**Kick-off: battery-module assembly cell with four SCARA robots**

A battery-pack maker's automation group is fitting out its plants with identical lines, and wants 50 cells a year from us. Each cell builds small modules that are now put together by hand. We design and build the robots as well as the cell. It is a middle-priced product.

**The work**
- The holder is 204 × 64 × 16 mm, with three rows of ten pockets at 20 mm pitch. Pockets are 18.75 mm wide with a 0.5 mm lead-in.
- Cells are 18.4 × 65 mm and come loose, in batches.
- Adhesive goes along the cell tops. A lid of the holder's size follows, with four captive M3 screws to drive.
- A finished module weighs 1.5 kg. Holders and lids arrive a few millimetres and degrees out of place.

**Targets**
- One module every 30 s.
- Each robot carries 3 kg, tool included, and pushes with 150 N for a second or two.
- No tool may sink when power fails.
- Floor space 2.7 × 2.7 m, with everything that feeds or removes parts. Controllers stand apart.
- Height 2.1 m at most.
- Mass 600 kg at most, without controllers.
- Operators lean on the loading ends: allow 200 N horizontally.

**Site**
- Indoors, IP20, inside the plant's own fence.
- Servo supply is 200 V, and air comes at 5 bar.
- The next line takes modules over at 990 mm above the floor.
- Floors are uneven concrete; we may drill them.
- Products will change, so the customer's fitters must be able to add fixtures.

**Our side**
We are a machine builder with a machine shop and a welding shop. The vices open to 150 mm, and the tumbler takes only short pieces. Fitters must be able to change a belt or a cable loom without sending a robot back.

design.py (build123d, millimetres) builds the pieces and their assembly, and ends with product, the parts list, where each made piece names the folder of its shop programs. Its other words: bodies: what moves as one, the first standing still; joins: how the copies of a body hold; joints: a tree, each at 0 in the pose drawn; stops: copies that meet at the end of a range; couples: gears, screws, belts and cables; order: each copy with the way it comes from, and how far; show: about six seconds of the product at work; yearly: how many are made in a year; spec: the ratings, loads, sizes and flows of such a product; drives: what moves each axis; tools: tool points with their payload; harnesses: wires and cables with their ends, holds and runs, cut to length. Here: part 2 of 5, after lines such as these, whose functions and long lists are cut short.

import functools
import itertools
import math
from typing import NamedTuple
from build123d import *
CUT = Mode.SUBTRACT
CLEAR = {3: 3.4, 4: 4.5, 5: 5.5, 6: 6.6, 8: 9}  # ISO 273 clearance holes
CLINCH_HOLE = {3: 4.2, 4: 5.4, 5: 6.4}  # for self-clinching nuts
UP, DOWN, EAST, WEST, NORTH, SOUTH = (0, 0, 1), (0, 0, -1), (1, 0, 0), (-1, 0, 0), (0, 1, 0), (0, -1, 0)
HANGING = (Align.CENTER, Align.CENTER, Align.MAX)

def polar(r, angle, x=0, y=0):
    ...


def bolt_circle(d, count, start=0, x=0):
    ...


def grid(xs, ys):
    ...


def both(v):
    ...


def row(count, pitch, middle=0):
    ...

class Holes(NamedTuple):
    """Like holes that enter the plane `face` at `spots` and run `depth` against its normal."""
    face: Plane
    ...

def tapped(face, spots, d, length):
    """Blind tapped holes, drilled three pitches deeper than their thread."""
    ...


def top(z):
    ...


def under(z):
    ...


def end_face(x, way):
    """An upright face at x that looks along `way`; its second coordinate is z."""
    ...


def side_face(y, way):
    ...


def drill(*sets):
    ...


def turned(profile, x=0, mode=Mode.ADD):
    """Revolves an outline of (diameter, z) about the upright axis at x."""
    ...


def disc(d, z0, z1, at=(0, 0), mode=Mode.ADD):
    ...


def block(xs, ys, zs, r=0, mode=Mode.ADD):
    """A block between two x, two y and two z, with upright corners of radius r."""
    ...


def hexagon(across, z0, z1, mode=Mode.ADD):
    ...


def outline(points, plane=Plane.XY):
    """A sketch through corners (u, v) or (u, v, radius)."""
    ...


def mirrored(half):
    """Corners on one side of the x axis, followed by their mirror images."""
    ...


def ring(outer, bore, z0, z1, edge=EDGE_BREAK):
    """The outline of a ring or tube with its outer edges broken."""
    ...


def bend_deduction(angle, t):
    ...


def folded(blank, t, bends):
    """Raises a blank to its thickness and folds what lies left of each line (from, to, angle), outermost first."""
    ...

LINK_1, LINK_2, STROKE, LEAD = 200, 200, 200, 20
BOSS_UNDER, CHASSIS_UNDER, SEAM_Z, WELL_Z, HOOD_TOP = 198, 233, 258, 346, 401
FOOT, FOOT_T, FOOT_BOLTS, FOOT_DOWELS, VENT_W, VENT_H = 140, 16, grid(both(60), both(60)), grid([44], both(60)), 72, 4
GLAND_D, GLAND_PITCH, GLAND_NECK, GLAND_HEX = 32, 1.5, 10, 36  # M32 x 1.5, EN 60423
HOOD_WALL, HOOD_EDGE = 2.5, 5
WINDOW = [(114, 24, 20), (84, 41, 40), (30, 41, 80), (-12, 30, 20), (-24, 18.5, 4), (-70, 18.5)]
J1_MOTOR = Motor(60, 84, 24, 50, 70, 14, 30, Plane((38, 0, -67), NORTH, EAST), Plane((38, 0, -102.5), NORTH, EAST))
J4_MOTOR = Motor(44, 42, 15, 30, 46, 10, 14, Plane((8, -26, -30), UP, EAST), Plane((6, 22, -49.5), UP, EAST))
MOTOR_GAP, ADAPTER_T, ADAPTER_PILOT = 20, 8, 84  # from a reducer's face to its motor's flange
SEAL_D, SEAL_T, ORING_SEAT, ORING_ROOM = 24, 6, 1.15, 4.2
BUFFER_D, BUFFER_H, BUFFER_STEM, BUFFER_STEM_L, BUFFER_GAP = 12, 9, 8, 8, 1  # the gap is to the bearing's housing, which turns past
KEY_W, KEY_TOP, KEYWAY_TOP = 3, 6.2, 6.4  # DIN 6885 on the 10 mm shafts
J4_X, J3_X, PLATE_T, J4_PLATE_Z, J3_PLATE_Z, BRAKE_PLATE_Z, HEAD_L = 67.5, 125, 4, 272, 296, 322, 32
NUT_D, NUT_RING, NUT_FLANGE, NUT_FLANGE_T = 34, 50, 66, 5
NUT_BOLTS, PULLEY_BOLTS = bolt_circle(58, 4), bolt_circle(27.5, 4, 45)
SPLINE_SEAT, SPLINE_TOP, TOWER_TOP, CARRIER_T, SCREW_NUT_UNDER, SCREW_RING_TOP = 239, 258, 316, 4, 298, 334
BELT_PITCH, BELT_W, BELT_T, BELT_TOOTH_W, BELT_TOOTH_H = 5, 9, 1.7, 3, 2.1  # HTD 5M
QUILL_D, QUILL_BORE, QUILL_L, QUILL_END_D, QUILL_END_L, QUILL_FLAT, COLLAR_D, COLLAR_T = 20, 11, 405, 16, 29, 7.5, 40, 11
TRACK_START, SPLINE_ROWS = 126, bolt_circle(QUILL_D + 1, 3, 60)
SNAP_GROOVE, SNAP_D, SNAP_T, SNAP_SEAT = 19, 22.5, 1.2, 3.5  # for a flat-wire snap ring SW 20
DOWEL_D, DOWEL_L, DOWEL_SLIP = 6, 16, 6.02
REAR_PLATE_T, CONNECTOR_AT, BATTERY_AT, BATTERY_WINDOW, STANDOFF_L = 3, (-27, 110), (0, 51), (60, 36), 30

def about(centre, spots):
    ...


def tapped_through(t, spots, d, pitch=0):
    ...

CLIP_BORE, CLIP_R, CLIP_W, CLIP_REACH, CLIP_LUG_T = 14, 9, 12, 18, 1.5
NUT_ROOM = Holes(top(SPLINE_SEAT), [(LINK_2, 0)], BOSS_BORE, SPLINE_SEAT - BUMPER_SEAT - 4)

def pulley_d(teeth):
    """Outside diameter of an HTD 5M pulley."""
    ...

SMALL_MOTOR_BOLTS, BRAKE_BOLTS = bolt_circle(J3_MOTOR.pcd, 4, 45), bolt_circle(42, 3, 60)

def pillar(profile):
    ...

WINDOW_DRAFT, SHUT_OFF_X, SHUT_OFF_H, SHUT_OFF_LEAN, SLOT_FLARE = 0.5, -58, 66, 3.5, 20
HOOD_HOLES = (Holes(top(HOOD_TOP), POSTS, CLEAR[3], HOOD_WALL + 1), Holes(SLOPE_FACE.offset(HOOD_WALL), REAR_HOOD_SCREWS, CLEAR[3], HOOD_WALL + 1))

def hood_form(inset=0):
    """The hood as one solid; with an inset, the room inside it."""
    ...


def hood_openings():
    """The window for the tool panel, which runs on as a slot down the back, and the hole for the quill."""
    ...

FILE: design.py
@functools.cache
def slot_tongue():
    """In the rear slot the mould parts aslant, from the wall's outside at the rim to its inside under the crease. Behind that line the slot's edges flare, for the core's draft."""
    parting = [(SHUT_OFF_X + rise * math.tan(math.radians(SHUT_OFF_LEAN)), WINDOW[-1][1] + rise * math.tan(math.radians(WINDOW_DRAFT)), SEAM_Z + rise) for rise in (0, SHUT_OFF_H)]
    with BuildPart() as tongue:
        loft([outline(mirrored([polar(8, SLOT_FLARE, x, y), (x, y)]), top(z)) for x, y, z in parting], ruled=True)
    return tongue.part


@functools.cache
def make_hood():
    with BuildPart() as hood:
        add(hood_form())
        add(hood_form(HOOD_WALL), mode=CUT)
        add(hood_openings(), mode=CUT)
        add(slot_tongue(), mode=CUT)
        drill(*HOOD_HOLES)
    return hood.part


# ---------------------------------------------------------------- quill fittings and tools
SLIT, CLAMP_X, CLAMP_SEAT = 1.5, 13.6, 4.5


def clamp_holes(radius, heights):
    """Across a slit in the plane y = 0: counterbored on the near side, tapped M4 on the far one."""
    spots = [(-CLAMP_X, z) for z in heights]
    return Holes(side_face(radius, 1), spots, CLEAR[4], radius, well=(7.5, radius - CLAMP_SEAT)), Holes(side_face(0, 1), spots, 4, 16, 16)


# The upper collar's counterbore shuts a snap ring into the quill's groove, so that no blow drives the collar off.
SNAP_BORE, SNAP_Z = SNAP_D + 0.5, QUILL_L - SNAP_SEAT
QUILL_COLLAR = [*ring(COLLAR_D, QUILL_D, 0, COLLAR_T, 0.5)[:-1], (SNAP_BORE, COLLAR_T), (SNAP_BORE, COLLAR_T - SNAP_SEAT), (QUILL_D, COLLAR_T - SNAP_SEAT)]
COLLAR_CLAMP, COLLAR_TAPS = clamp_holes(COLLAR_D / 2, [COLLAR_T / 2]), tapped(top(COLLAR_T), grid([0], both(15.5)), 3, 5)
TOOL_D, TOOL_DROP, TOOL_PLATE_T, TOOL_BOLTS = 40, 26, 12, bolt_circle(30, 4, 45)
TOOL_ADAPTER = [*ring(TOOL_D, 12, -TOOL_DROP, QUILL_END_L - 0.5, 1)[:-1], (QUILL_END_D + 1, QUILL_END_L - 0.5), (QUILL_END_D, QUILL_END_L - 1), (QUILL_END_D, 0), (12, 0)]
TOOL_CLAMP, TOOL_WINDOW = clamp_holes(TOOL_D / 2, [9, 21]), Holes(end_face(TOOL_D / 2, 1), [(0, -14)], 16, TOOL_D / 2)
TOOL_HOLES = tapped(under(-TOOL_DROP), TOOL_BOLTS, 4, 10)
TOOL_SIDE_TAPS = [tapped(Plane(Rot(0, 0, angle) * end_face(TOOL_D / 2, 1).location), [(0, 0)], 4, 6) for angle in both(32)]  # for a hose clip


@functools.cache
def make_quill_collar():
    with BuildPart() as collar:
        turned(QUILL_COLLAR)
        block((0, COLLAR_D), both(SLIT / 2), (0, COLLAR_T), mode=CUT)
        drill(*COLLAR_CLAMP, COLLAR_TAPS)
    return collar.part


@functools.cache
def make_tool_adapter():
    with BuildPart() as adapter:
        turned(TOOL_ADAPTER)  # fits the quill's 16 h7 end
        block((0, TOOL_D), both(SLIT / 2), (-TOOL_DROP, QUILL_END_L), mode=CUT)
        drill(*TOOL_CLAMP, TOOL_WINDOW, TOOL_HOLES, *TOOL_SIDE_TAPS)
    return adapter.part


CELL_PITCH, CELL_L, POCKET_D = 20, 65, 18.75  # for 18650 cells
HEAD_REACH, DRIVER_REACH, SUCTION_L, STEM_CUP_L = 44, 76, 66, 20
SUCTION_HOLE = tapped_through(TOOL_PLATE_T, [(0, 0)], 8)
HEAD_HOLE, DRIVER_HOLE = (tapped_through(TOOL_PLATE_T, [(reach, 0)], 20, 1.5) for reach in (HEAD_REACH, DRIVER_REACH))


def tool_plate(xs, ys, r, *taps):
    with BuildPart() as plate:
        block(xs, ys, (0, TOOL_PLATE_T), r)
        drill(TOOL_PLATE_HOLES, *taps)
    return plate.part


TOOL_PLATE_HOLES = Holes(under(0), TOOL_BOLTS, CLEAR[4], TOOL_PLATE_T)
# A plugged gallery feeds four cups, which lift 56 N at 0.8 bar of vacuum; a finished module weighs 15 N
MANIFOLD_YS, CUP_ROW_Y = (-22, 70), 30
MANIFOLD_CUPS = Holes(under(0), grid([0], row(4, CELL_PITCH, -CUP_ROW_Y)), 5, 9, 7.7)
MANIFOLD_INLET = Holes(top(TOOL_PLATE_T), [(0, CUP_ROW_Y + CELL_PITCH)], 5, 9, 7.7)
MANIFOLD_GALLERY = [Holes(side_face(y, way), [(0, TOOL_PLATE_T / 2)], 4.2, 47) for y, way in zip(MANIFOLD_YS, both(1))]
MANIFOLD_PLUGS = [holes._replace(d=5, depth=7.5, tap=6.3) for holes in MANIFOLD_GALLERY]
# The cups draw the lid against four steadies, which also fit a holder's pockets: 41 N x 28 mm keeps a module level to 2 g sideways
STEADY_L = STEM_CUP_L - 1
STEADY, STEADY_TAP = ring(17, 0, -STEADY_L, 0, 0.5), tapped(top(0), [(0, 0)], 4, 10)
STEADY_HOLES = Holes(top(TOOL_PLATE_T), grid(both(CELL_PITCH), row(2, CELL_PITCH, CUP_ROW_Y)), CLEAR[4], TOOL_PLATE_T)


@functools.cache
def make_gripper_plate():
    return tool_plate(both(28), MANIFOLD_YS, 3, MANIFOLD_CUPS, MANIFOLD_INLET, *MANIFOLD_GALLERY, *MANIFOLD_PLUGS, STEADY_HOLES)


@functools.cache
def make_steady():
    with BuildPart() as steady:
        turned(STEADY)
        drill(STEADY_TAP)
    return steady.part


@functools.cache
def make_head_plate():
    return tool_plate((-20, HEAD_REACH + 20), both(20), 12, HEAD_HOLE)


@functools.cache
def make_driver_plate():
    return tool_plate((-20, DRIVER_REACH + 22), both(22), 16, SUCTION_HOLE, DRIVER_HOLE)


GRIPPER_SIZE, GRIPPER_UNDER, GRIPPER_TOP, CUP_L = (66, 46), -11, 22, 6
GRIPPER_BORE = Holes(top(GRIPPER_TOP), [(0, 0)], QUILL_END_D, GRIPPER_TOP)
CUP_HOLES = Holes(under(GRIPPER_UNDER), grid(row(3, CELL_PITCH), row(2, CELL_PITCH)), 5, 7.5, 5.5)
GRIPPER_SET_HOLES = Holes(side_face(GRIPPER_SIZE[1] / 2, 1), [(0, 7), (0, 16)], 5, 16, 16)  # their screws bear on the quill's flat
# A fitting that stands up in the quill's bore feeds the six cups through plugged galleries
GRIPPER_INLET = Holes(top(0), [(0, 0)], 5, 7, 5)
GALLERIES = (*(Holes(end_face(way * GRIPPER_SIZE[0] / 2, way), [(0, -5)], 3.3, 34) for way in both(1)), Holes(side_face(GRIPPER_SIZE[1] / 2, 1), grid(row(3, CELL_PITCH), [-5]), 3.3, 34))
GALLERY_PLUGS = [holes._replace(d=4, depth=7.5, tap=6.4) for holes in GALLERIES]


@functools.cache
def make_cell_gripper():
    with BuildPart() as gripper:
        block(both(GRIPPER_SIZE[0] / 2), both(GRIPPER_SIZE[1] / 2), (GRIPPER_UNDER, GRIPPER_TOP))
        drill(GRIPPER_BORE, GRIPPER_INLET, CUP_HOLES, GRIPPER_SET_HOLES, *GALLERIES, *GALLERY_PLUGS)
    return gripper.part


# ---------------------------------------------------------------- cell: layout, from the dial's centre and the bench's top
BENCH, BENCH_T, GRID_PITCH, GRID_COUNT = 1500, 20, 47.5, 31
BENCH_Z, BENCH_CORNER = 900, 1
TABLE = Pos(0, 0, BENCH_Z)
CABLE_D, GROMMET_D, DIAL_CABLE_D, BENCH_GLAND_D, BENCH_GLAND_H = 5.2, 16, 5.7, 16, 25
SENSOR_CABLE_D, SENSOR_GLAND_H = 4.3, 14


class Station(NamedTuple):
    """A robot's place and pose; quill is the height of the quill's end, tool the way the tool points in the cell."""
    name: str
    x: float
    y: float
    heading: float
    riser: str
    j1: float
    j2: float
    quill: float
    tool: float

    def ground(self):
        return Pos(self.x, self.y) * Rot(0, 0, self.heading)

    def links(self):
        """The frames of base, inner arm, outer arm and quill."""
        base = TABLE * self.ground() * Pos(0, 0, RISERS[self.riser])
        inner = base * Rot(0, 0, self.j1)
        outer = inner * Pos(LINK_1, 0) * Rot(0, 0, self.j2)
        return base, inner, outer, outer * Pos(LINK_2, 0, self.quill) * Rot(0, 0, self.tool - self.heading - self.j1 - self.j2)


RISERS = {"Tray riser": 116, "Low riser": 135, "Middle riser": 195, "High riser": 235}
STATIONS = [Station("front", 0, -500, 90, "Low riser", -130.5, 65.5, 62, 0), Station("right", 495, 0, 180, "High riser", -86.5, 34, -9, 0),
            Station("rear", 0, 468, -90, "Low riser", -88, 122, 138, -24), Station("left", -581, 0, 0, "Middle riser", -33.5, 110, 140, 4)]
RISER_XS, RISER_W, RISER_WALL, RISER_R, RISER_PLATE_T, RISER_BOLTS = (-160, 80), 150, 5, 10, 13, grid((-112, 40), both(38))
DIAL_D, DIAL_T, DIAL_TOP, HUB_D, HUB_H, DIAL_BORE, DIAL_BOLTS = 750, 12, 135, 150, 56, 44, bolt_circle(72, 4)
NEST_R, NEST_SIZE, NEST_T = 278, (210, 68), 6
TABLE_FOOT_T, TABLE_BOLTS, WORM_AT = 15, grid(both(88), both(112)), (110, -45, 55)  # the dial's drive
COVER_XS, COVER_YS, COVER_STEP, COVER_H, COVER_T, COVER_FOOT = (125, 457), (-170, 89), (412, -78), 116, 2, 22
COVER_SCREWS = grid((145, 255), (COVER_YS[0] - 13, COVER_YS[1] + 13))
CONVEYOR_L, RAIL_IN, RAIL_T, RAIL_ZS, ROLLER_Z, ROLLER_D, ROLLER_L, BAND_T = 1200, 110, 20, (22, 92), 58, 60, 218, 2
RAIL_Y, BAND_W = RAIL_IN + RAIL_T / 2, ROLLER_L - 2
# Conveyors: the inner roller's place, the way outward, and whether that roller is the driven one
CONVEYORS = {"exit": (-341, -373, -90, False), "holder": (341, -373, -90, False), "lid": (-400, 375, 180, True)}
PROP_X, SHORT_LEG_X, STAND_X, HOLDER_PITCH, LID_PITCH = 150, 345, CONVEYOR_L - 150, 267, 89  # from the inner roller
# The feeding belts' end stops: the face from the inner roller, the side of the rail that carries it, and the grid hole for its sensor's cable
END_STOPS = {"holder": (40, -1, (4 * GRID_PITCH, -11 * GRID_PITCH)), "lid": (25, 1, (-12 * GRID_PITCH, 5 * GRID_PITCH))}
POST_PLACES = [Pos(652, -542) * Rot(0, 0, 180), Pos(-465, 662) * Rot(0, 0, -90)]
POST_W, POST_WALL, POST_H, BOOM_TIP, POST_FOOT, POST_FOOT_T, POST_BOLTS = 45, 3, 962, 297, 125, 10, grid(both(50), both(50))
LEG_AT, LEG_W, FRAME_RAIL_W, FRAME_PLATE_T, LOW_RAIL_Z = 660, 80, 60, 10, 190
LEGS, RAIL_LINE = grid(both(LEG_AT), both(LEG_AT)), LEG_AT - 5
# The bench top lies on the leg caps and on sixteen pads, all faced in one plane after welding. Each pad reaches out under a hole of the grid
PAD_T, PAD_W, PAD_REACH = 9, 50, GRID_COUNT // 2 * GRID_PITCH - RAIL_LINE
CROSS_LINE, RAIL_PADS, CROSS_PADS = 5 * GRID_PITCH - PAD_REACH, both(2 * GRID_PITCH), row(4, 6 * GRID_PITCH)
TRAY_COLUMNS, TRAY_ROWS = 9, 10  # three modules' cells, in fifteen grips of 3 x 2
TRAY_SIZE, TRAY_H, TRAY_FLOOR_T, SPACER_L = (TRAY_COLUMNS * CELL_PITCH + 16, TRAY_ROWS * CELL_PITCH + 16), 50, 6, RAIL_ZS[0]
TRAY_POSTS, TRAY_DECK_W, TRAY_DECK_T = grid(both(80), both(86)), 200, 12  # the posts reach past the outermost cells
PICK = STATIONS[1].links()[3].position  # the right robot stands over the tray's rear left cells
TRAY_AT = Pos(PICK.X + (TRAY_COLUMNS - 3) / 2 * CELL_PITCH, PICK.Y - (TRAY_ROWS - 2) / 2 * CELL_PITCH)
TRAY_STAND = TRAY_AT * Pos(-sum(RISER_XS) / 2, 0)


def spots_of(place, spots):
    return [tuple(round(v, 2) for v in tuple((place * Pos(*spot)).position)[:2]) for spot in spots]


def conveyor_place(name):
    x, y, outward, _ = CONVEYORS[name]
    return Pos(x, y) * Rot(0, 0, outward)


# ---------------------------------------------------------------- bench
RISER_PLACES = [*(station.ground() for station in STATIONS), TRAY_STAND]
BENCH_THROUGH = Holes(top(0), LEGS + [s for at in RISER_PLACES for s in spots_of(at, RISER_BOLTS)]
                      + [s for name in CONVEYORS for s in spots_of(conveyor_place(name), grid([PROP_X], both(RAIL_Y)))], CLEAR[8], BENCH_T)
BENCH_CABLE_HOLES = Holes(top(0), [(177, 45), (212.5, 45)], BENCH_GLAND_D, BENCH_T, BENCH_T, pitch=GLAND_PITCH)  # M16 x 1.5, EN 60423
BENCH_DOWELS = Holes(top(0), [s for at in RISER_PLACES for s in spots_of(at, FOOT_DOWELS)], DOWEL_SLIP, BENCH_T, ream=True)
FIXTURE_SPOTS = [*(s for at in POST_PLACES for s in spots_of(at, POST_BOLTS)), *TABLE_BOLTS, *COVER_SCREWS]
TAKEN = BENCH_THROUGH.spots + BENCH_DOWELS.spots + BENCH_CABLE_HOLES.spots + FIXTURE_SPOTS
GRID_SPOTS = [s for s in grid(row(GRID_COUNT, GRID_PITCH), row(GRID_COUNT, GRID_PITCH)) if min(math.dist(s, t) for t in TAKEN) > 15]
BENCH_TAPS = Holes(top(0), GRID_SPOTS + FIXTURE_SPOTS, 8, BENCH_T, BENCH_T)


def bench_rim():
    with BuildSketch() as plan:
        Rectangle(BENCH, BENCH)
        chamfer(plan.vertices(), BENCH_CORNER)
    return plan.sketch.wire()


@functools.cache
def make_bench_top():
    with BuildPart() as bench:
        holes = [Wire.make_circle(h.d / 2, Plane((*spot, 0))) for h in (BENCH_TAPS, BENCH_THROUGH, BENCH_DOWELS, BENCH_CABLE_HOLES) for spot in h.spots]
        extrude(Face(bench_rim(), holes), BENCH_T, dir=DOWN, clean=False)
    return bench.part


class Tube(NamedTuple):
    w: float
    h: float
    wall: float
    length: float

    def section(self):
        return {"type": "box", "w": self.w, "h": self.h, "wall": self.wall, "r": 2 * self.wall}


def box_tube(size, *holes):
    """A length of hollow section, standing on z = 0."""
    with BuildPart() as tube:
        with BuildSketch():
            RectangleRounded(size.w, size.h, 2 * size.wall)
            RectangleRounded(size.w - 2 * size.wall, size.h - 2 * size.wall, size.wall, mode=CUT)
        extrude(amount=size.length)
        drill(*holes)
    return tube.part


def flat_plate(xs, ys, t, r, *holes):
    with BuildPart() as plate:
        block(xs, ys, (0, t), r)
        drill(*holes)
    return plate.part


BENCH_LEG = Tube(LEG_W, LEG_W, 3, BENCH_Z - BENCH_T - PAD_T - FRAME_PLATE_T)
FRAME_RAIL = Tube(FRAME_RAIL_W, FRAME_RAIL_W, 3, 2 * LEG_AT - LEG_W)
CROSS_RAIL = FRAME_RAIL._replace(length=2 * RAIL_LINE - FRAME_RAIL_W)
LEG_CAP_HOLE, PAD_HOLE = tapped_through(PAD_T, [(0, 0)], 8), Holes(top(PAD_T), [(PAD_REACH, 0)], CLEAR[8], PAD_T)


@functools.cache
def make_bench_leg():
    return box_tube(BENCH_LEG)


@functools.cache
def make_frame_rail():
    return box_tube(FRAME_RAIL)


@functools.cache
def make_cross_rail():
    return box_tube(CROSS_RAIL)


@functools.cache
def make_leg_cap():
    return flat_plate(both(LEG_W / 2), both(LEG_W / 2), PAD_T, 6, LEG_CAP_HOLE)


@functools.cache
def make_frame_pad():
    return flat_plate((-18, PAD_REACH + 14), both(PAD_W / 2), PAD_T, 6, PAD_HOLE)


@functools.cache
def make_floor_plate():
    """Shimmed level and anchored through its hole."""
    return flat_plate(both(52), (-50, 110), FRAME_PLATE_T, 3, Holes(top(FRAME_PLATE_T), [(0, 78)], 14, FRAME_PLATE_T))


# ---------------------------------------------------------------- risers
RISER_TUBES = {name: Tube(RISER_XS[1] - RISER_XS[0], RISER_W, RISER_WALL, height - RISER_PLATE_T - (TRAY_DECK_T if name == "Tray riser" else RISER_PLATE_T)) for name, height in RISERS.items()}
RISER_TAPS = tapped_through(RISER_PLATE_T, FOOT_BOLTS + RISER_BOLTS, 8)
RISER_DOWELS = Holes(top(RISER_PLATE_T), FOOT_DOWELS, DOWEL_D, 9, ream=True)
TRAY_DECK_TAPS = tapped_through(TRAY_DECK_T, TRAY_POSTS, 8)


@functools.cache
def make_riser_plate():
    """Top and floor of a riser are the same plate, faced and drilled after welding."""
    return flat_plate(RISER_XS, both(RISER_W / 2 - 0.5), RISER_PLATE_T, RISER_R, RISER_TAPS, RISER_DOWELS)  # just narrow enough for the vise


@functools.cache
def make_tray_deck():
    return flat_plate(both((RISER_XS[1] - RISER_XS[0]) / 2), both(TRAY_DECK_W / 2), TRAY_DECK_T, RISER_R, TRAY_DECK_TAPS)


@functools.cache
def make_tray_riser():
    return box_tube(RISER_TUBES["Tray riser"])


@functools.cache
def make_low_riser():
    return box_tube(RISER_TUBES["Low riser"])


@functools.cache
def make_middle_riser():
    return box_tube(RISER_TUBES["Middle riser"])


@functools.cache
def make_high_riser():
    return box_tube(RISER_TUBES["High riser"])


SPACER = ring(20, CLEAR[8], 0, SPACER_L, 0.5)


@functools.cache
def make_spacer():
    return pillar(SPACER)


# ---------------------------------------------------------------- dial and tray
NEST_SCREWS, NEST_PINS = grid(both(60), [0]), grid(both(90), [0])
NEST_PLACES = [Rot(0, 0, angle) * Pos(0, -NEST_R) for angle in (0, 90, 180, 270)]
DIAL_HOLES = Holes(top(DIAL_T), DIAL_BOLTS, CLEAR[8], DIAL_T)
DIAL_NEST_HOLES = tapped_through(DIAL_T, [s for at in NEST_PLACES for s in spots_of(at, NEST_SCREWS)], 5)
# The drive's spigot centres the dial. A dowel only clocks it, in a blind radial slot that lets their distance stray by 1 mm either way
DIAL_DOWEL_ANGLE, DIAL_SLOT, DIAL_DOWEL_DEPTH = 45, (8, 6.05), DOWEL_L / 2 + 0.3
DIAL_DOWEL = polar(55, DIAL_DOWEL_ANGLE)
DIAL_RIM_BREAK = 0.5  # the rim turns past the setter's hands
DIAL_HUB = ring(HUB_D, DIAL_BORE, 0, HUB_H, 1)
HUB_HOLES, HUB_TAPS = Holes(top(HUB_H), DIAL_BOLTS, CLEAR[8], HUB_H, well=(14, 30)), tapped(top(HUB_H), bolt_circle(120, 3, 78), 6, 12)
HUB_LIFTING_TAPS = tapped(top(HUB_H), bolt_circle(72, 2, -45), 8, 16)
NEST_HOLES, NEST_PIN_D, NEST_PIN_H, NEST_LEAD_IN = Holes(top(NEST_T), NEST_SCREWS, CLEAR[5], NEST_T, sink=11.2), 13.6, 2, 0.7
TRAY_POCKETS = Holes(top(TRAY_FLOOR_T + 10), grid(row(TRAY_COLUMNS, CELL_PITCH), row(TRAY_ROWS, CELL_PITCH)), POCKET_D, 10)
TRAY_SOCKETS, TRAY_WALL, TRAY_CORNER = Holes(under(0), TRAY_POSTS, 14.5, 4.6), 6, 9


def dial_slot():
    with BuildSketch() as slot:
        with Locations(DIAL_DOWEL):
            SlotOverall(*DIAL_SLOT, rotation=DIAL_DOWEL_ANGLE)
    return slot.sketch

@functools.cache
def make_dial():
    with BuildPart() as dial:
        disc(DIAL_D, 0, DIAL_T)
        chamfer(dial.edges().filter_by(GeomType.CIRCLE), DIAL_RIM_BREAK)
        disc(DIAL_BORE, 0, DIAL_T, mode=CUT)
        extrude(dial_slot(), DIAL_DOWEL_DEPTH, dir=UP, mode=CUT)
        drill(DIAL_HOLES, DIAL_NEST_HOLES)
    return dial.part


@functools.cache
def make_dial_hub():
    with BuildPart() as hub:
        turned(DIAL_HUB)
        drill(HUB_HOLES, HUB_TAPS, HUB_LIFTING_TAPS)
    return hub.part


@functools.cache
def make_nest():
    with BuildPart() as nest:
        block(both(NEST_SIZE[0] / 2), both(NEST_SIZE[1] / 2), (0, NEST_T), 2)
        for at in NEST_PINS:  # two low studs locate the holder
            disc(NEST_PIN_D, NEST_T, NEST_T + NEST_PIN_H, at)
        chamfer(nest.edges().group_by(Axis.Z)[-1], NEST_LEAD_IN)
        drill(NEST_HOLES)
    return nest.part


@functools.cache
def make_cell_tray():
    with BuildPart() as tray:
        block(both(TRAY_SIZE[0] / 2), both(TRAY_SIZE[1] / 2), (0, TRAY_H), 2)
        block(both(TRAY_SIZE[0] / 2 - TRAY_WALL), both(TRAY_SIZE[1] / 2 - TRAY_WALL), (TRAY_POCKETS.face.origin.Z, TRAY_H), TRAY_CORNER, CUT)
        drill(TRAY_POCKETS, TRAY_SOCKETS)
    return tray.part


# The motor cover is drawn upside down, its top on z = 0.
COVER_GAIN = bend_deduction(90, COVER_T)
COVER_SIDE = COVER_H - COVER_GAIN  # what a wall adds to the blank


def cover_wall(y, way):
    """Where the blank's wall at y is folded, ends, is folded for its foot, and where that foot ends."""
    return y - way * COVER_GAIN / 2, y + way * (COVER_SIDE - 6), y + way * (COVER_SIDE - COVER_GAIN / 2), y + way * (COVER_SIDE + COVER_FOOT + COVER_T - COVER_GAIN)


COVER_FRONT, COVER_BACK = cover_wall(-COVER_YS[0], 1), cover_wall(-COVER_YS[1], -1)
COVER_END, COVER_FOOT_END = COVER_XS[1] - COVER_GAIN / 2, 275
COVER_BENDS = [((COVER_XS[0], COVER_FRONT[2]), (COVER_FOOT_END, COVER_FRONT[2]), -90), ((COVER_FOOT_END, COVER_BACK[2]), (COVER_XS[0], COVER_BACK[2]), -90),
               ((COVER_END, COVER_FRONT[0] - 3), (COVER_END, -COVER_STEP[1]), 90),
               ((COVER_XS[0], COVER_FRONT[0]), (COVER_END - 3, COVER_FRONT[0]), 90), ((COVER_STEP[0], COVER_BACK[0]), (COVER_XS[0], COVER_BACK[0]), 90)]


def cover_blank():
    x0, x1, x2, (step_x, step_y) = COVER_XS[0], COVER_END - 3, COVER_XS[1] + COVER_SIDE - 6, COVER_STEP
    with BuildSketch() as blank:
        add(outline([(x0, COVER_FRONT[3], 3), (COVER_FOOT_END, COVER_FRONT[3], 3), (COVER_FOOT_END, COVER_FRONT[1], 1), (x1, COVER_FRONT[1], 2), (x1, COVER_FRONT[0] - 3),
                     (x2, COVER_FRONT[0] - 3, 2), (x2, -step_y, 2), (step_x, -step_y, 2), (step_x, COVER_BACK[1], 2), (COVER_FOOT_END, COVER_BACK[1], 1),
                     (COVER_FOOT_END, COVER_BACK[3], 3), (x0, COVER_BACK[3], 3)]))
        with Locations(*grid(sorted({x for x, _ in COVER_SCREWS}), (COVER_FRONT[3] - 9, COVER_BACK[3] + 9))):
            Circle(CLEAR[8] / 2, mode=CUT)
    return blank.sketch


@functools.cache
def make_motor_cover():
    with BuildPart() as cover:
        folded(cover_blank(), COVER_T, COVER_BENDS)
    return cover.part


# ---------------------------------------------------------------- conveyors: x from the idler to the drive roller
AXLE_D, AXLE_HALF, BEARING_D, BEARING_W, STUD_Y, LUG_X = 15, 153, 32, 9, 148, 57  # bearings 6002
BEARING_SEAT, JOURNAL = BEARING_D - 0.02, AXLE_D + 0.01  # N7 and m5
JOURNAL_END = RAIL_IN + RAIL_T - 0.3  # gearmotor and cap keep the drive roller's bearings in the rails
BED_XS, BED_T, BED_FLANGE, BED_SCREWS = (45, CONVEYOR_L - 45), 2.5, 32, grid(row(3, 400, CONVEYOR_L / 2), [68])
BED_TOP, LUG_SCREWS, GEARMOTOR_BOLTS = ROLLER_Z + ROLLER_D / 2 - 0.5, both(13), bolt_circle(54, 4, 45)
RAIL_OUTLINE = [(32, RAIL_ZS[0]), (CONVEYOR_L + 35, RAIL_ZS[0], 25), (CONVEYOR_L + 35, RAIL_ZS[1], 25), (32, RAIL_ZS[1]), (32, ROLLER_Z + 17, 3), (-16, ROLLER_Z + 17, 6),
                (-16, ROLLER_Z + 7.7), (18, ROLLER_Z + 7.7, 7), (18, ROLLER_Z - 7.7, 7), (-16, ROLLER_Z - 7.7), (-16, ROLLER_Z - 17, 6), (32, ROLLER_Z - 17, 3)]
RAIL_BED_HOLES = Holes(top(RAIL_T), BED_SCREWS, CLEAR[5], RAIL_T)
RAIL_TAPS = tapped_through(RAIL_T, grid([LUG_X], [ROLLER_Z + v for v in LUG_SCREWS]) + about((CONVEYOR_L, ROLLER_Z), GEARMOTOR_BOLTS), 5)
RAIL_FOOT_HOLES = tapped(side_face(RAIL_ZS[0], -1), grid((PROP_X, STAND_X), [RAIL_T / 2]), 8, 20)
# Every rail takes an end stop at either end: the holders' at the idler, the lids' at the drive roller
END_STOP_SCREWS = (15, 55)
RAIL_STOP_XS = [x for v in END_STOP_SCREWS for x in (END_STOPS["holder"][0] + v, CONVEYOR_L - END_STOPS["lid"][0] - v)]
RAIL_STOP_HOLES = tapped(side_face(RAIL_ZS[1], 1), [(-x, RAIL_T / 2) for x in sorted(RAIL_STOP_XS)], 4, 8)


@functools.cache
def make_conveyor_rail():
    with BuildPart() as rail:
        extrude(outline(RAIL_OUTLINE), RAIL_T, dir=UP)
        disc(BEARING_SEAT, 0, RAIL_T, (CONVEYOR_L, ROLLER_Z), CUT)
        drill(RAIL_BED_HOLES, RAIL_TAPS, RAIL_FOOT_HOLES, RAIL_STOP_HOLES)
    return rail.part


# The end stop lies on a rail and reaches over the belt, 2 mm above it. Its face is at x = 0, and the work comes from +x. Turned over, it fits the other rail.
# Its wing carries the part sensor, which looks across the belt just before the face
END_STOP_T, END_STOP_W, END_STOP_TIP, END_STOP_FOOT = 4, 16, -45, 64
SENSOR_SIZE, SENSOR_SCREW_PITCH, SENSOR_LENS_X, SENSOR_SOCKET_Y = (32, 21, 12), 25.4, -8, 3.5  # the usual miniature housing, with two M3 one inch apart
SENSOR_AT, SENSOR_SCREWS = (14, RAIL_IN + RAIL_T + SENSOR_SIZE[1] / 2), grid(both(SENSOR_SCREW_PITCH / 2), [-6])
END_STOP_HOLES = Holes(top(END_STOP_T), grid(END_STOP_SCREWS, [RAIL_Y]), CLEAR[4], END_STOP_T)
END_STOP_TAPS = tapped_through(END_STOP_T, about(SENSOR_AT, SENSOR_SCREWS), 3)


@functools.cache
def make_end_stop():
    inner, outer, wing_x, wing_y = RAIL_IN + 1, RAIL_IN + RAIL_T, SENSOR_AT[0] + SENSOR_SIZE[0] / 2 + 2, SENSOR_AT[1] + SENSOR_SIZE[1] / 2
    with BuildPart() as stop:
        extrude(outline([(-END_STOP_W, END_STOP_TIP, 3), (0, END_STOP_TIP, 3), (0, inner, 3), (END_STOP_FOOT, inner, 6), (END_STOP_FOOT, outer, 3),
                         (wing_x, outer, 3), (wing_x, wing_y, 3), (-END_STOP_W, wing_y, 3)]), END_STOP_T, dir=UP)
        drill(END_STOP_HOLES, END_STOP_TAPS)
    return stop.part


BED_FOLD = RAIL_IN - bend_deduction(90, BED_T) / 2
BED_BENDS = [((BED_XS[0], BED_FOLD), (BED_XS[1], BED_FOLD), 90), ((BED_XS[1], -BED_FOLD), (BED_XS[0], -BED_FOLD), 90)]
BED_NUT_HOLES = [Holes(side_face(way * RAIL_IN, way), [(-way * x, BED_TOP - z) for x, z in BED_SCREWS], CLINCH_HOLE[5], BED_T) for way in both(1)]


def bed_blank():
    half = RAIL_IN + BED_FLANGE - bend_deduction(90, BED_T)
    return outline(mirrored([(BED_XS[1], half, 3), (BED_XS[0], half, 3)]))


@functools.cache
def make_slider_bed():
    with BuildPart() as bed:
        folded(bed_blank(), BED_T, BED_BENDS)
        drill(*BED_NUT_HOLES)
    return bed.part


def two_ended(half):
    """A turned outline from its upper half."""
    return [(d, -z) for d, z in reversed(half)] + half


CROWNED = [(ROLLER_D, 60), (ROLLER_D - 0.6, ROLLER_L / 2)]
IDLER_SEAT, DRIVE_SEAT = ROLLER_L / 2 - BEARING_W, JOURNAL_END - BEARING_W
DRIVE_ROLLER = [(0, -JOURNAL_END), (JOURNAL - 1, -JOURNAL_END), (JOURNAL, 0.5 - JOURNAL_END), *two_ended([*CROWNED, (19, ROLLER_L / 2), (19, DRIVE_SEAT), (JOURNAL, DRIVE_SEAT)]),
                (JOURNAL, JOURNAL_END), (13.97, JOURNAL_END + 1), (13.97, 169.5), (13, 170), (0, 170)]
DRIVE_FLAT, DRIVE_FLAT_ZS = 6, (132, 170)
IDLER_ROLLER = two_ended([*CROWNED, (BEARING_D + 1, ROLLER_L / 2), (BEARING_SEAT, ROLLER_L / 2 - 0.5), (BEARING_SEAT, IDLER_SEAT), (25, IDLER_SEAT)])
IDLER_AXLE = two_ended([(18, IDLER_SEAT), (JOURNAL, IDLER_SEAT), (JOURNAL, RAIL_IN), (AXLE_D - 0.1, RAIL_IN + 1), (AXLE_D - 0.1, AXLE_HALF - 0.5), (AXLE_D - 1.1, AXLE_HALF), (3.46, AXLE_HALF), (0, AXLE_HALF - 3)])


@functools.cache
def make_drive_roller():
    with BuildPart() as roller:
        turned(DRIVE_ROLLER)
        block((DRIVE_FLAT, AXLE_D), both(AXLE_D), DRIVE_FLAT_ZS, mode=CUT)
    return roller.part


@functools.cache
def make_idler_roller():
    with BuildPart() as roller:
        turned(IDLER_ROLLER)
    return roller.part


@functools.cache
def make_idler_axle():
    with BuildPart() as axle:
        turned(IDLER_AXLE)
    return axle.part


BEARING_CAP_T = 3
BEARING_CAP_HOLES = Holes(top(BEARING_CAP_T), GEARMOTOR_BOLTS, CLEAR[5], BEARING_CAP_T)


@functools.cache
def make_bearing_cap():
    return flat_plate(both(27), both(27), BEARING_CAP_T, 8, BEARING_CAP_HOLES, Holes(top(BEARING_CAP_T), [(0, 0)], 26, BEARING_CAP_T))


# Block and lug stand on a rail's outer face, z outward.
STUD_OUT, TENSION_BLOCK, TENSION_LUG = STUD_Y - RAIL_IN - RAIL_T, (40, 30, 32), (12, 40, 32)
BLOCK_HOLES = (Holes(under(0), [(0, 0)], AXLE_D, 23), Holes(end_face(TENSION_BLOCK[0] / 2, 1), [(0, STUD_OUT - 1)], 8, 15, 15))
LUG_HOLES = (Holes(top(TENSION_LUG[2]), grid([0], LUG_SCREWS), CLEAR[5], TENSION_LUG[2]), Holes(end_face(TENSION_LUG[0] / 2, 1), [(0, STUD_OUT)], CLEAR[8], TENSION_LUG[0]))


@functools.cache
def make_tension_block():
    return flat_plate(both(TENSION_BLOCK[0] / 2), both(TENSION_BLOCK[1] / 2), TENSION_BLOCK[2], 0, *BLOCK_HOLES)


@functools.cache
def make_tension_lug():
    return flat_plate(both(TENSION_LUG[0] / 2), both(TENSION_LUG[1] / 2), TENSION_LUG[2], 0, *LUG_HOLES)


STAND_W, STAND_T, STAND_LEG_Y, STRETCHER_Z = 40, 8, 80, 650
STAND_LEG = Tube(STAND_W, STAND_W, 2, BENCH_Z + RAIL_ZS[0] - 2 * STAND_T)
SHORT_LEG = Tube(STAND_W, STAND_W, 2, STRETCHER_Z + 30 - STAND_T)
STRETCHER = Tube(STAND_W, STAND_W, 2, STAND_X - SHORT_LEG_X - STAND_W)
STAND_HEAD_HOLES = Holes(under(0), grid([0], both(RAIL_Y)), CLEAR[8], STAND_T)


@functools.cache
def make_stand_leg():
    return box_tube(STAND_LEG)


@functools.cache
def make_short_leg():
    return box_tube(SHORT_LEG)


@functools.cache
def make_stretcher():
    return box_tube(STRETCHER)


@functools.cache
def make_stand_foot():
    return flat_plate(both(27), both(250), STAND_T, 3, Holes(top(STAND_T), grid([0], both(220)), 12, STAND_T))


@functools.cache
def make_stand_head():
    return flat_plate(both(27), both(RAIL_IN + RAIL_T + 4), STAND_T, 3, STAND_HEAD_HOLES)


# ---------------------------------------------------------------- camera posts: the boom points along x
CAMERA_POST, CAMERA_BOOM = Tube(POST_W, POST_W, POST_WALL, POST_H - POST_FOOT_T), Tube(POST_W, POST_W, POST_WALL, BOOM_TIP - POST_W / 2)
BOOM_Z, CAMERA_X, CAMERA_BRACKET, POST_OUTLET_Z = POST_H - POST_W / 2, BOOM_TIP + 27, (40, 20, 118), 60
CAMERA_Z = BOOM_Z - 22
POST_HOLES = (Holes(end_face(POST_W / 2, 1), [(0, BOOM_Z - POST_FOOT_T)], 24, POST_WALL), Holes(end_face(-POST_W / 2, -1), [(0, POST_OUTLET_Z)], GROMMET_D, POST_WALL))  # cable ways
# At the post's head: a hole in line with the boom, to thread the cable by, and in each side a small hole over a screw
POST_HEAD_HOLES = (Holes(end_face(-POST_W / 2, -1), POST_HOLES[0].spots, 20, POST_WALL), *(Holes(side_face(way * POST_W / 2, way), [(0, CAMERA_POST.length - 12)], 8, POST_WALL) for way in both(1)))
POST_HEAD_TAPS = [Holes(side_face(way * POST_W / 2, way), POST_HOLES[0].spots, 4, POST_WALL, POST_WALL) for way in both(1)]
# In the boom's own frame z runs to the tip and -x is up.
BOOM_CABLE_HOLE = Holes(end_face(-POST_W / 2, -1), [(0, CAMERA_BOOM.length - 40)], GROMMET_D, POST_WALL)
BOOM_SCREW_HOLES = Holes(side_face(-POST_W / 2, -1), grid([8], (CAMERA_BOOM.length - 42, CAMERA_BOOM.length - 12)), CLEAR[5], POST_WALL)
BRACKET_BOOM_HOLES = Holes(side_face(-CAMERA_BRACKET[1] / 2, -1), grid([-10], (14, 44)), CLEAR[5], CAMERA_BRACKET[1])
BRACKET_CAMERA_HOLES = Holes(side_face(-CAMERA_BRACKET[1] / 2, -1), grid([4], (73, 93)), CLEAR[4], CAMERA_BRACKET[1])


@functools.cache
def make_camera_post():
    return box_tube(CAMERA_POST, *POST_HOLES, *POST_HEAD_HOLES, *POST_HEAD_TAPS)


@functools.cache
def make_camera_boom():
    return box_tube(CAMERA_BOOM, BOOM_CABLE_HOLE, BOOM_SCREW_HOLES)


@functools.cache
def make_post_foot():
    return flat_plate(both(POST_FOOT / 2), both(POST_FOOT / 2), POST_FOOT_T, 2, Holes(top(POST_FOOT_T), POST_BOLTS, 10, POST_FOOT_T))


@functools.cache
def make_camera_bracket():
    return flat_plate(both(CAMERA_BRACKET[0] / 2), both(CAMERA_BRACKET[1] / 2), CAMERA_BRACKET[2], 0, BRACKET_BOOM_HOLES, BRACKET_CAMERA_HOLES)


# ---------------------------------------------------------------- bought: screws and other standard parts
CAP_HEAD, BUTTON_HEAD, KEY = {3: 5.5, 4: 7, 5: 8.5, 6: 10, 8: 13}, {3: 5.7, 4: 7.6, 5: 9.5, 8: 14}, {3: 2.5, 4: 3, 5: 4, 6: 5, 8: 6}
FOOT_WASHER_T, TOOTHED_WASHER_T = 1.6, 1  # the toothed one as squeezed
SCREW_KINDS = {"Screw": "ISO4762", "Sunk screw": "ISO10642", "Button screw": "ISO7380", "Set screw": "ISO4026", "Stud": "ROD", "Low screw": "DIN7984"}
LOW_HEAD = {6: 4, 8: 5}  # height, and size of the key


@functools.cache
def make_screw(name):
    kind, size = name.split(" M")
    d, length = map(int, size.split("x"))
    shank = [(0, -length), (0.77 * d, -length), (d, 0.12 * d - length)]
    with BuildPart() as screw:
        if kind == "Screw":
            turned([*shank, (d, 0), (CAP_HEAD[d], 0), (CAP_HEAD[d], 0.9 * d), (0.9 * CAP_HEAD[d], d), (0, d)])
            hexagon(KEY[d], 0.45 * d, d, CUT)
        elif kind == "Low screw":
            turned([*shank, (d, 0), (CAP_HEAD[d], 0), (CAP_HEAD[d], LOW_HEAD[d]), (0, LOW_HEAD[d])])
            hexagon(LOW_HEAD[d], 0.25 * LOW_HEAD[d], d, CUT)
        elif kind == "Sunk screw":
            turned([*shank, (d, -0.62 * d), (2.24 * d, 0), (0, 0)])
            hexagon(0.62 * d, -0.44 * d, 0, CUT)
        elif kind == "Button screw":
            turned([*shank, (d, 0), (BUTTON_HEAD[d], 0), (BUTTON_HEAD[d], 0.08 * d), (0.9 * BUTTON_HEAD[d], 0.22 * d), (0.45 * BUTTON_HEAD[d], 0.55 * d), (0, 0.55 * d)])
            hexagon(0.62 * d, 0.22 * d, d, CUT)
        else:
            turned([*shank, (d, 0), (0, 0)])
            if kind == "Set screw":
                hexagon(d / 2, -min(0.39 * length, 0.6 * d), 0, CUT)
    return screw.part


def revolved(profile):
    with BuildPart() as piece:
        turned(profile)
    return piece.part


@functools.cache
def make_nut(across, thread, height):
    with BuildPart() as nut:
        hexagon(across, 0, height)
        disc(thread, 0, height, mode=CUT)
    return nut.part


@functools.cache
def make_clinch_nut(thread, d, height):
    return revolved([(thread, -0.9), (CLINCH_HOLE[thread], -0.9), (CLINCH_HOLE[thread], 0), (d, 0), (d, height), (thread, height)])


@functools.cache
def make_o_ring(bore, cord=1.5):
    with BuildPart() as seal:
        Torus((bore + cord) / 2, cord / 2)
    return seal.part


@functools.cache
def make_snap_ring():
    with BuildPart() as clip:
        turned(ring(SNAP_D, SNAP_GROOVE, 0, SNAP_T))
        block((0, SNAP_D), both(1.5), (0, SNAP_T), mode=CUT)
    return clip.part


@functools.cache
def make_ring(outer, bore, length):
    """Dowels, studs, washers and the rings of ball bearings."""
    return revolved(ring(outer, bore, 0, length))


@functools.cache
def make_diamond_pin():
    """Its free end is relieved along y, toward the round dowel, so that their pitch may stray."""
    with BuildPart() as pin:
        add(make_ring(DOWEL_D + 0.01, 0, DOWEL_L))
        for way in both(1):
            extrude(outline([(-4.5, 0), (0, 2.4 * way), (4.5, 0), (0, DOWEL_D * way)], top(DOWEL_L)), 7, dir=DOWN, mode=CUT)
    return pin.part


@functools.cache
def make_shaft_seal():
    """Its rubber jacket is 0.2 over the bore, and its lip 0.6 under the shaft."""
    return revolved([(20, 0), (SEAL_D + 0.2, 0), (SEAL_D + 0.2, SEAL_T), (21, SEAL_T), (21, 2), (17, 2), (16.5, 5), (13.4, 5), (13.4, 4), (15, 0)])


@functools.cache
def make_stop_buffer():
    stem = BUFFER_STEM - 0.1
    return revolved([(0, -BUFFER_STEM_L), (stem - 1, -BUFFER_STEM_L), (stem, 0.5 - BUFFER_STEM_L), (stem, 0), *ring(BUFFER_D, 0, 0, BUFFER_H)[1:]])


@functools.cache
def make_standoff():
    with BuildPart() as standoff:
        hexagon(5.5, 0, STANDOFF_L)
        disc(3, -REAR_PLATE_T, 0)
        disc(3, STANDOFF_L - 8, STANDOFF_L, mode=CUT)
    return standoff.part


@functools.cache
def make_belt(d0, d1, span, width, t):
    """An endless belt round a wheel at the origin and another along x."""
    lean = math.degrees(math.asin((d1 - d0) / 2 / span))
    with BuildPart() as belt:
        with BuildSketch():
            for more, mode in ((t, Mode.ADD), (0, CUT)):
                with BuildLine():
                    near = CenterArc((0, 0), d0 / 2 + more, 90 + lean, 180 - 2 * lean)
                    far = CenterArc((span, 0), d1 / 2 + more, -90 - lean, 180 + 2 * lean)
                    Line(near @ 1, far @ 0)
                    Line(far @ 1, near @ 0)
                make_face(mode=mode)
        extrude(amount=width, dir=UP)
    return belt.part


@functools.cache
def make_toothed_belt(teeth0, teeth1, span):
    # The teeth are drawn along the free spans, and left off where they are in mesh
    d0, d1 = pulley_d(teeth0), pulley_d(teeth1)
    lean = math.degrees(math.asin((d1 - d0) / 2 / span))
    with BuildPart() as belt:
        add(make_belt(d0, d1, span, BELT_W, BELT_T))
        with BuildSketch():
            with Locations(*(Rot(0, 0, way * lean) * Pos(x, way * (d0 / 2 - BELT_TOOTH_H + BELT_T)) for way in both(1) for x in row(int(span / BELT_PITCH) - 5, BELT_PITCH, span / 2))):
                SlotOverall(2 * BELT_T, BELT_TOOTH_W, rotation=90)
        extrude(amount=BELT_W)
    return belt.part


# ---------------------------------------------------------------- bought: drives
SMALL_MOTOR_TAPS = Holes(top(0), SMALL_MOTOR_BOLTS, 4, 10, 10)


@functools.cache
def make_motor(motor):
    """Case and stator; the flange is on z = 0 and the shaft points up."""
    half = motor.side / 2
    with BuildPart() as case:
        block(both(half), both(half), (-motor.length, 0), motor.side / 8)
        turned(ring(motor.pilot - 0.02, 0, -1, 3))
        if motor.side > 50:
            for x, y in grid(both(half), both(half)):
                block((x - 11, x + 11), (y - 11, y + 11), (-motor.length, -7), 5.5, CUT)
            drill(Holes(top(0), bolt_circle(motor.pcd, 4, 45), CLEAR[5], 7))
        else:
            drill(SMALL_MOTOR_TAPS)
        disc(half + 1, 9 - motor.length, -9, mode=CUT)
        disc(motor.shaft + 0.06, -motor.length, 3, mode=CUT)
        socket_housing(motor.power)
        if motor.feedback_on() == "motor":
            socket_housing(motor.feedback)
    return case.part


def socket_housing(mouth):
    with Locations(mouth):
        Box(11, 8.6, 12, align=HANGING)


@functools.cache
def make_encoder(motor):
    with BuildPart() as encoder:
        end = -motor.length - motor.encoder
        turned([(0, end), (motor.side - 9, end), (motor.side - 5, end + 2), (motor.side - 3, -motor.length), (0, -motor.length)])
        disc(motor.side / 2 + 2, -motor.length - 9, -motor.length, mode=CUT)
        if motor.feedback_on() == "encoder":
            socket_housing(motor.feedback)
    return encoder.part


@functools.cache
def make_rotor(motor):
    """Shaft with its magnets and the encoder's disc; the large ones have a tapped end."""
    # The key is loose, and goes in once the shaft has passed its seal
    with BuildPart() as rotor:
        turned(ring(motor.shaft - 0.01, 0, -motor.length - 7, motor.shaft_l, 0.5))
        disc(motor.side / 2, 9.1 - motor.length, -9.1)
        disc(motor.side / 2, -motor.length - 6, -motor.length - 5)
        if motor.side > 50:
            block((4, 9), both(2.49), (16, motor.shaft_l - 1))
            disc(4, motor.shaft_l - 12, motor.shaft_l, mode=CUT)
        else:
            block((3, KEY_TOP), both(KEY_W / 2 - 0.01), (6, motor.shaft_l - 1))
    return rotor.part


@functools.cache
def make_circular_spline(gear):
    with BuildPart() as spline:
        turned([(gear.cup + 0.2, -4), (gear.pilot - 1, -4), (gear.pilot - 0.02, -3.5), (gear.pilot - 0.02, 0), (gear.flange, 0), (gear.flange, gear.flange_t), (gear.cup + 0.2, gear.flange_t)])
        drill(Holes(top(gear.flange_t), bolt_circle(gear.pcd, gear.bolts), CLEAR[5], gear.flange_t))
    return spline.part


def roller_track(gear, play):
    """The crossed-roller bearing's V, from below."""
    return [(gear.output + play, gear.height - 15), (gear.output + play + 8, gear.height - 11), (gear.output + play, gear.height - 7)]


@functools.cache
def make_output_bearing(gear):
    return revolved([(gear.body, gear.height - 4), (gear.body, gear.flange_t), (gear.cup + 4, gear.flange_t), (gear.cup + 4, gear.height - 17),
                     (gear.output + 0.06, gear.height - 17), *roller_track(gear, 0.06), (gear.output + 0.06, gear.height - 4)])


def output_taps(gear):
    return Holes(top(gear.height), bolt_circle(gear.output_pcd, 8), gear.output_screw, 12, 12)


@functools.cache
def make_flexspline(gear):
    """The thin cup, with the output flange that is the bearing's inner ring."""
    floor = gear.height - 18
    with BuildPart() as flexspline:
        turned([(gear.cup - 1.6, -2), (gear.cup, -2), (gear.cup, floor), (gear.output - 0.02, floor), *roller_track(gear, -0.02), (gear.output - 0.02, gear.height - 0.5),
                (gear.output - 1, gear.height), (14, gear.height), (14, floor - 2), (gear.cup - 1.6, floor - 2)])
        drill(output_taps(gear))
    return flexspline.part


SHAFT_END = J1_MOTOR.shaft_l - MOTOR_GAP


@functools.cache
def make_wave_generator(gear):
    with BuildPart() as generator:
        turned([(14, -6), (26, -6), (26, -1), (gear.cup - 1.7, -1), (gear.cup - 1.7, 8), (26, 8), (26, SHAFT_END + 3), (4.5, SHAFT_END + 3), (4.5, SHAFT_END), (14, SHAFT_END)])
        block((0, 9.3), both(2.5), (-6, SHAFT_END), mode=CUT)
    return generator.part


@functools.cache
def make_gearhead():
    with BuildPart() as head:
        block(both(J4_MOTOR.side / 2), both(J4_MOTOR.side / 2), (-HEAD_L, 0), J4_MOTOR.side / 8)
        turned(ring(J4_MOTOR.pilot - 0.02, 0, -1, 3))
        disc(34, 3 - HEAD_L, -11, mode=CUT)
        disc(J4_MOTOR.pilot, -HEAD_L, -11, mode=CUT)
        disc(12.06, -11, 3, mode=CUT)
        drill(SMALL_MOTOR_TAPS)
    return head.part


@functools.cache
def make_gearhead_output():
    """Planet carrier and output shaft."""
    with BuildPart() as carrier:
        turned([(10.2, 3.1 - HEAD_L), (33, 3.1 - HEAD_L), (33, -11.1), (12, -11.1), (12, 4), (9.99, 4), (9.99, 24.5), (9, 25), (0, 25), (0, -17), (10.2, -17)])
        block((3, KEY_TOP), both(KEY_W / 2 - 0.01), (6, 24))
        block((0, KEYWAY_TOP), both(KEY_W / 2), (-HEAD_L, -17), mode=CUT)
    return carrier.part


@functools.cache
def make_brake():
    with BuildPart() as brake:
        turned([(18, 0), (48, 0), (48, 20), (18, 20), (18, 6.1), (35, 6.1), (35, 2.9), (18, 2.9)])
        drill(Holes(top(20), BRAKE_BOLTS, CLEAR[3], 20))
        block(both(5), (-28, -22), (11, 19), 1)
    return brake.part


@functools.cache
def make_brake_disc():
    with BuildPart() as hub:
        turned([(0, 0), (17, 0), (17, 3), (34, 3), (34, 6), (17, 6), (17, 10), (0, 10)])
        disc(10, 0, 10, mode=CUT)
        block((0, KEYWAY_TOP), both(KEY_W / 2), (0, 10), mode=CUT)
    return hub.part


def nut_track(z, play):
    """The two rows of angular-contact balls that a nut turns in."""
    return [(NUT_D + play, z), (NUT_D + 7 + play, z + 3), (NUT_D + 7 + play, z + 10), (NUT_D + play, z + 13)]


@functools.cache
def make_nut_bearing(below, above):
    """A nut's outer ring; its flange stands on z = 0."""
    with BuildPart() as outer:
        turned([(NUT_D + 0.06, above), (NUT_RING - 0.02, above), (NUT_RING - 0.02, 0.5 - below), (NUT_RING - 1, -below), (NUT_D + 0.06, -below), *nut_track(2 - below, 0.06)])
        turned(ring(NUT_FLANGE, NUT_RING - 2, 0, NUT_FLANGE_T))
        drill(Holes(top(NUT_FLANGE_T), NUT_BOLTS, CLEAR[4], NUT_FLANGE_T))
    return outer.part


SCREW_SEAT = TOWER_TOP + CARRIER_T
SPLINE_NUT_TAPS, SCREW_NUT_TAPS = Holes(top(SPLINE_TOP - SPLINE_SEAT), PULLEY_BOLTS, 3, 7, 7), Holes(under(SCREW_NUT_UNDER - SCREW_SEAT), PULLEY_BOLTS, 3, 7, 7)


@functools.cache
def make_spline_nut():
    low, high = 1 - NUT_ROOM.depth, SPLINE_TOP - SPLINE_SEAT
    with BuildPart() as nut:
        turned([(QUILL_D + 0.06, low), (NUT_D - 0.02, low), *nut_track(-11, -0.02), (NUT_D - 0.02, high), (QUILL_D + 0.06, high)])
        for at in SPLINE_ROWS:  # the rows of balls, which a cage keeps in the nut
            disc(2.9, low + 4, high - 10, at)
        drill(SPLINE_NUT_TAPS)
    return nut.part


@functools.cache
def make_screw_nut():
    low, high = SCREW_NUT_UNDER - SCREW_SEAT, SCREW_RING_TOP - 1 - SCREW_SEAT
    with BuildPart() as nut:
        turned([(QUILL_D + 0.06, low), (NUT_D - 0.02, low), *nut_track(-2, -0.02), (NUT_D - 0.02, high), (QUILL_D + 0.06, high)])
        drill(SCREW_NUT_TAPS)
    return nut.part


@functools.cache
def make_quill():
    """The ball track runs out at the top, where the screw nut is wound on. The spline's grooves are open at both ends, and a cone leads into its nut."""
    shaft = QUILL_D - 0.01
    with BuildPart() as quill:
        turned([(QUILL_BORE + 1, 0), (QUILL_END_D - 1, 0), (QUILL_END_D - 0.01, 0.5), (QUILL_END_D - 0.01, QUILL_END_L), (QUILL_D - 1.6, QUILL_END_L), (shaft, QUILL_END_L + 1.4),
                (shaft, QUILL_L - 0.5), (QUILL_D - 1, QUILL_L), (QUILL_BORE + 1, QUILL_L), (QUILL_BORE, QUILL_L - 0.5), (QUILL_BORE, 0.5)])
        turned(ring(SNAP_D, SNAP_GROOVE, SNAP_Z - 0.1, SNAP_Z + SNAP_T), mode=CUT)
        with BuildPart(mode=Mode.PRIVATE) as turn:  # one turn of the ball track
            with BuildLine():
                Helix(LEAD, LEAD, QUILL_D / 2 + 0.9)
            with BuildSketch(Plane.XZ):
                with Locations((QUILL_D / 2 + 0.9, 0)):
                    Circle(2.2)
            sweep(is_frenet=True)
        with Locations(*((0, 0, z) for z in range(TRACK_START, QUILL_L + LEAD, LEAD))):
            add(turn.part, mode=CUT)
        for at in SPLINE_ROWS:
            disc(3, QUILL_END_L - 1, QUILL_L + 1, at, CUT)
        block(both(5), (QUILL_FLAT, QUILL_END_D), (3, 20), mode=CUT)
    return quill.part


# ---------------------------------------------------------------- bought: fittings
RELIEF_L, RELIEF_BORE, NECK_BORE, GLAND_H, SPIRAL_PITCH, SPIRAL_TURNS = 128, 21.9, 25, 30, 14, 6  # RELIEF_BORE: as tightened on the conduit
SUPPLY_TUBE, TOOL_TUBE, DRIVER_CABLE = 4, 3, 3.5

@functools.cache
def make_strain_relief():
    """An M32 gland with a spiral bend protector."""
    with BuildPart() as gland:
        turned([(NECK_BORE, -GLAND_NECK), (GLAND_D - 1.5, -GLAND_NECK), (GLAND_D, 0.75 - GLAND_NECK), (GLAND_D, 0), (35, 0), (35, GLAND_H), (28, RELIEF_L - 1), (26, RELIEF_L),
                (RELIEF_BORE, RELIEF_L), (RELIEF_BORE, 6), (NECK_BORE, 3)])
        for z0, z1 in ((0, 6), (9, GLAND_H - 2)):
            with BuildPart():
                hexagon(GLAND_HEX, z0, z1)
                disc(GLAND_D, z0, z1, mode=CUT)
        with BuildPart(mode=Mode.PRIVATE) as gap:  # one turn of the gap between the coils
            with BuildLine():
                Helix(SPIRAL_PITCH, SPIRAL_PITCH, 14)
            with BuildSketch(Plane.XZ):
                with Locations((14, 0)):
                    Trapezoid(7, 9, 80, rotation=90)
            sweep(is_frenet=True)
        for k in range(SPIRAL_TURNS):
            with Locations((0, 0, GLAND_H + 4 + SPIRAL_PITCH * k)):
                add(gap.part, mode=CUT)
    return gland.part


@functools.cache
def make_loom_clip():
    """A rubber-lined P-clip: its lug lies on z = 0 round the screw, and the loom runs along y."""
    with BuildPart() as clip:
        block((-5, CLIP_REACH), both(4.5), (0, CLIP_LUG_T), 2)
        with Locations(Pos(CLIP_REACH, 0, CLIP_R) * Rot(90, 0, 0)):
            Cylinder(CLIP_R, CLIP_W)
            Cylinder(CLIP_BORE / 2, CLIP_W, mode=CUT)
        disc(CLEAR[4], 0, CLIP_LUG_T, mode=CUT)
    return clip.part


@functools.cache
def make_bench_gland():
    with BuildPart() as gland:
        turned([(0, -8), (BENCH_GLAND_D, -8), (BENCH_GLAND_D, 0), (15.2, 0), (15.2, 5.5), (21.3, 5.5), (21.3, 19), (15.2, BENCH_GLAND_H), (0, BENCH_GLAND_H)])
        hexagon(19, 0, 3.5)
        turned([(0, -8), (10, -8), (10, 6), (DIAL_CABLE_D, 8), (DIAL_CABLE_D, BENCH_GLAND_H), (0, BENCH_GLAND_H)], mode=CUT)  # as tightened on the cable
    return gland.part


@functools.cache
def make_sensor_gland():
    with BuildPart() as gland:
        turned([(0, -6), (8, -6), (8, 0), (9, 0), (9, 4), (11, 4), (11, 12), (9, SENSOR_GLAND_H), (0, SENSOR_GLAND_H)])
        hexagon(11, 0, 3)
        turned([(0, -6), (5.5, -6), (5.5, 4), (SENSOR_CABLE_D, 5), (SENSOR_CABLE_D, SENSOR_GLAND_H), (0, SENSOR_GLAND_H)], mode=CUT)  # as tightened on the cable
    return gland.part


@functools.cache
def make_quill_bush():
    """It lines the quill's mouth, so that tubes and cable slide on a round lip."""
    with BuildPart() as bush:
        turned([(9, -12), (QUILL_BORE - 0.6, -12), (QUILL_BORE + 0.08, -11), (QUILL_BORE + 0.08, 0), (18, 0), (18, 2), (9, 2)])
        fillet(bush.edges().group_by(Axis.Z)[-1].sort_by(SortBy.LENGTH)[0], 3.5)
        fillet(bush.edges().group_by(Axis.Z)[-1].sort_by(SortBy.LENGTH)[-1], 0.8)
    return bush.part


@functools.cache
def make_grommet():
    return revolved([(CABLE_D, -6), (GROMMET_D - 1, -6), (GROMMET_D + 1.2, -3.2), (GROMMET_D + 0.5, -3.2), (GROMMET_D + 0.5, 0), (20, 0), (19, 2), (CABLE_D, 2)])


@functools.cache
def make_air_fitting(thread, length, tube):
    with BuildPart() as fitting:
        hexagon(12, 0, 5)
        turned([(0, -length), (thread, -length), (thread, 0), (11, 0), (11, 11), (7, 11), (7, 12.5), (10, 12.5), (10, 14), (0, 14)])
        disc(2.5, -length, 14, mode=CUT)
        disc(tube, 4, 14, mode=CUT)
    return fitting.part
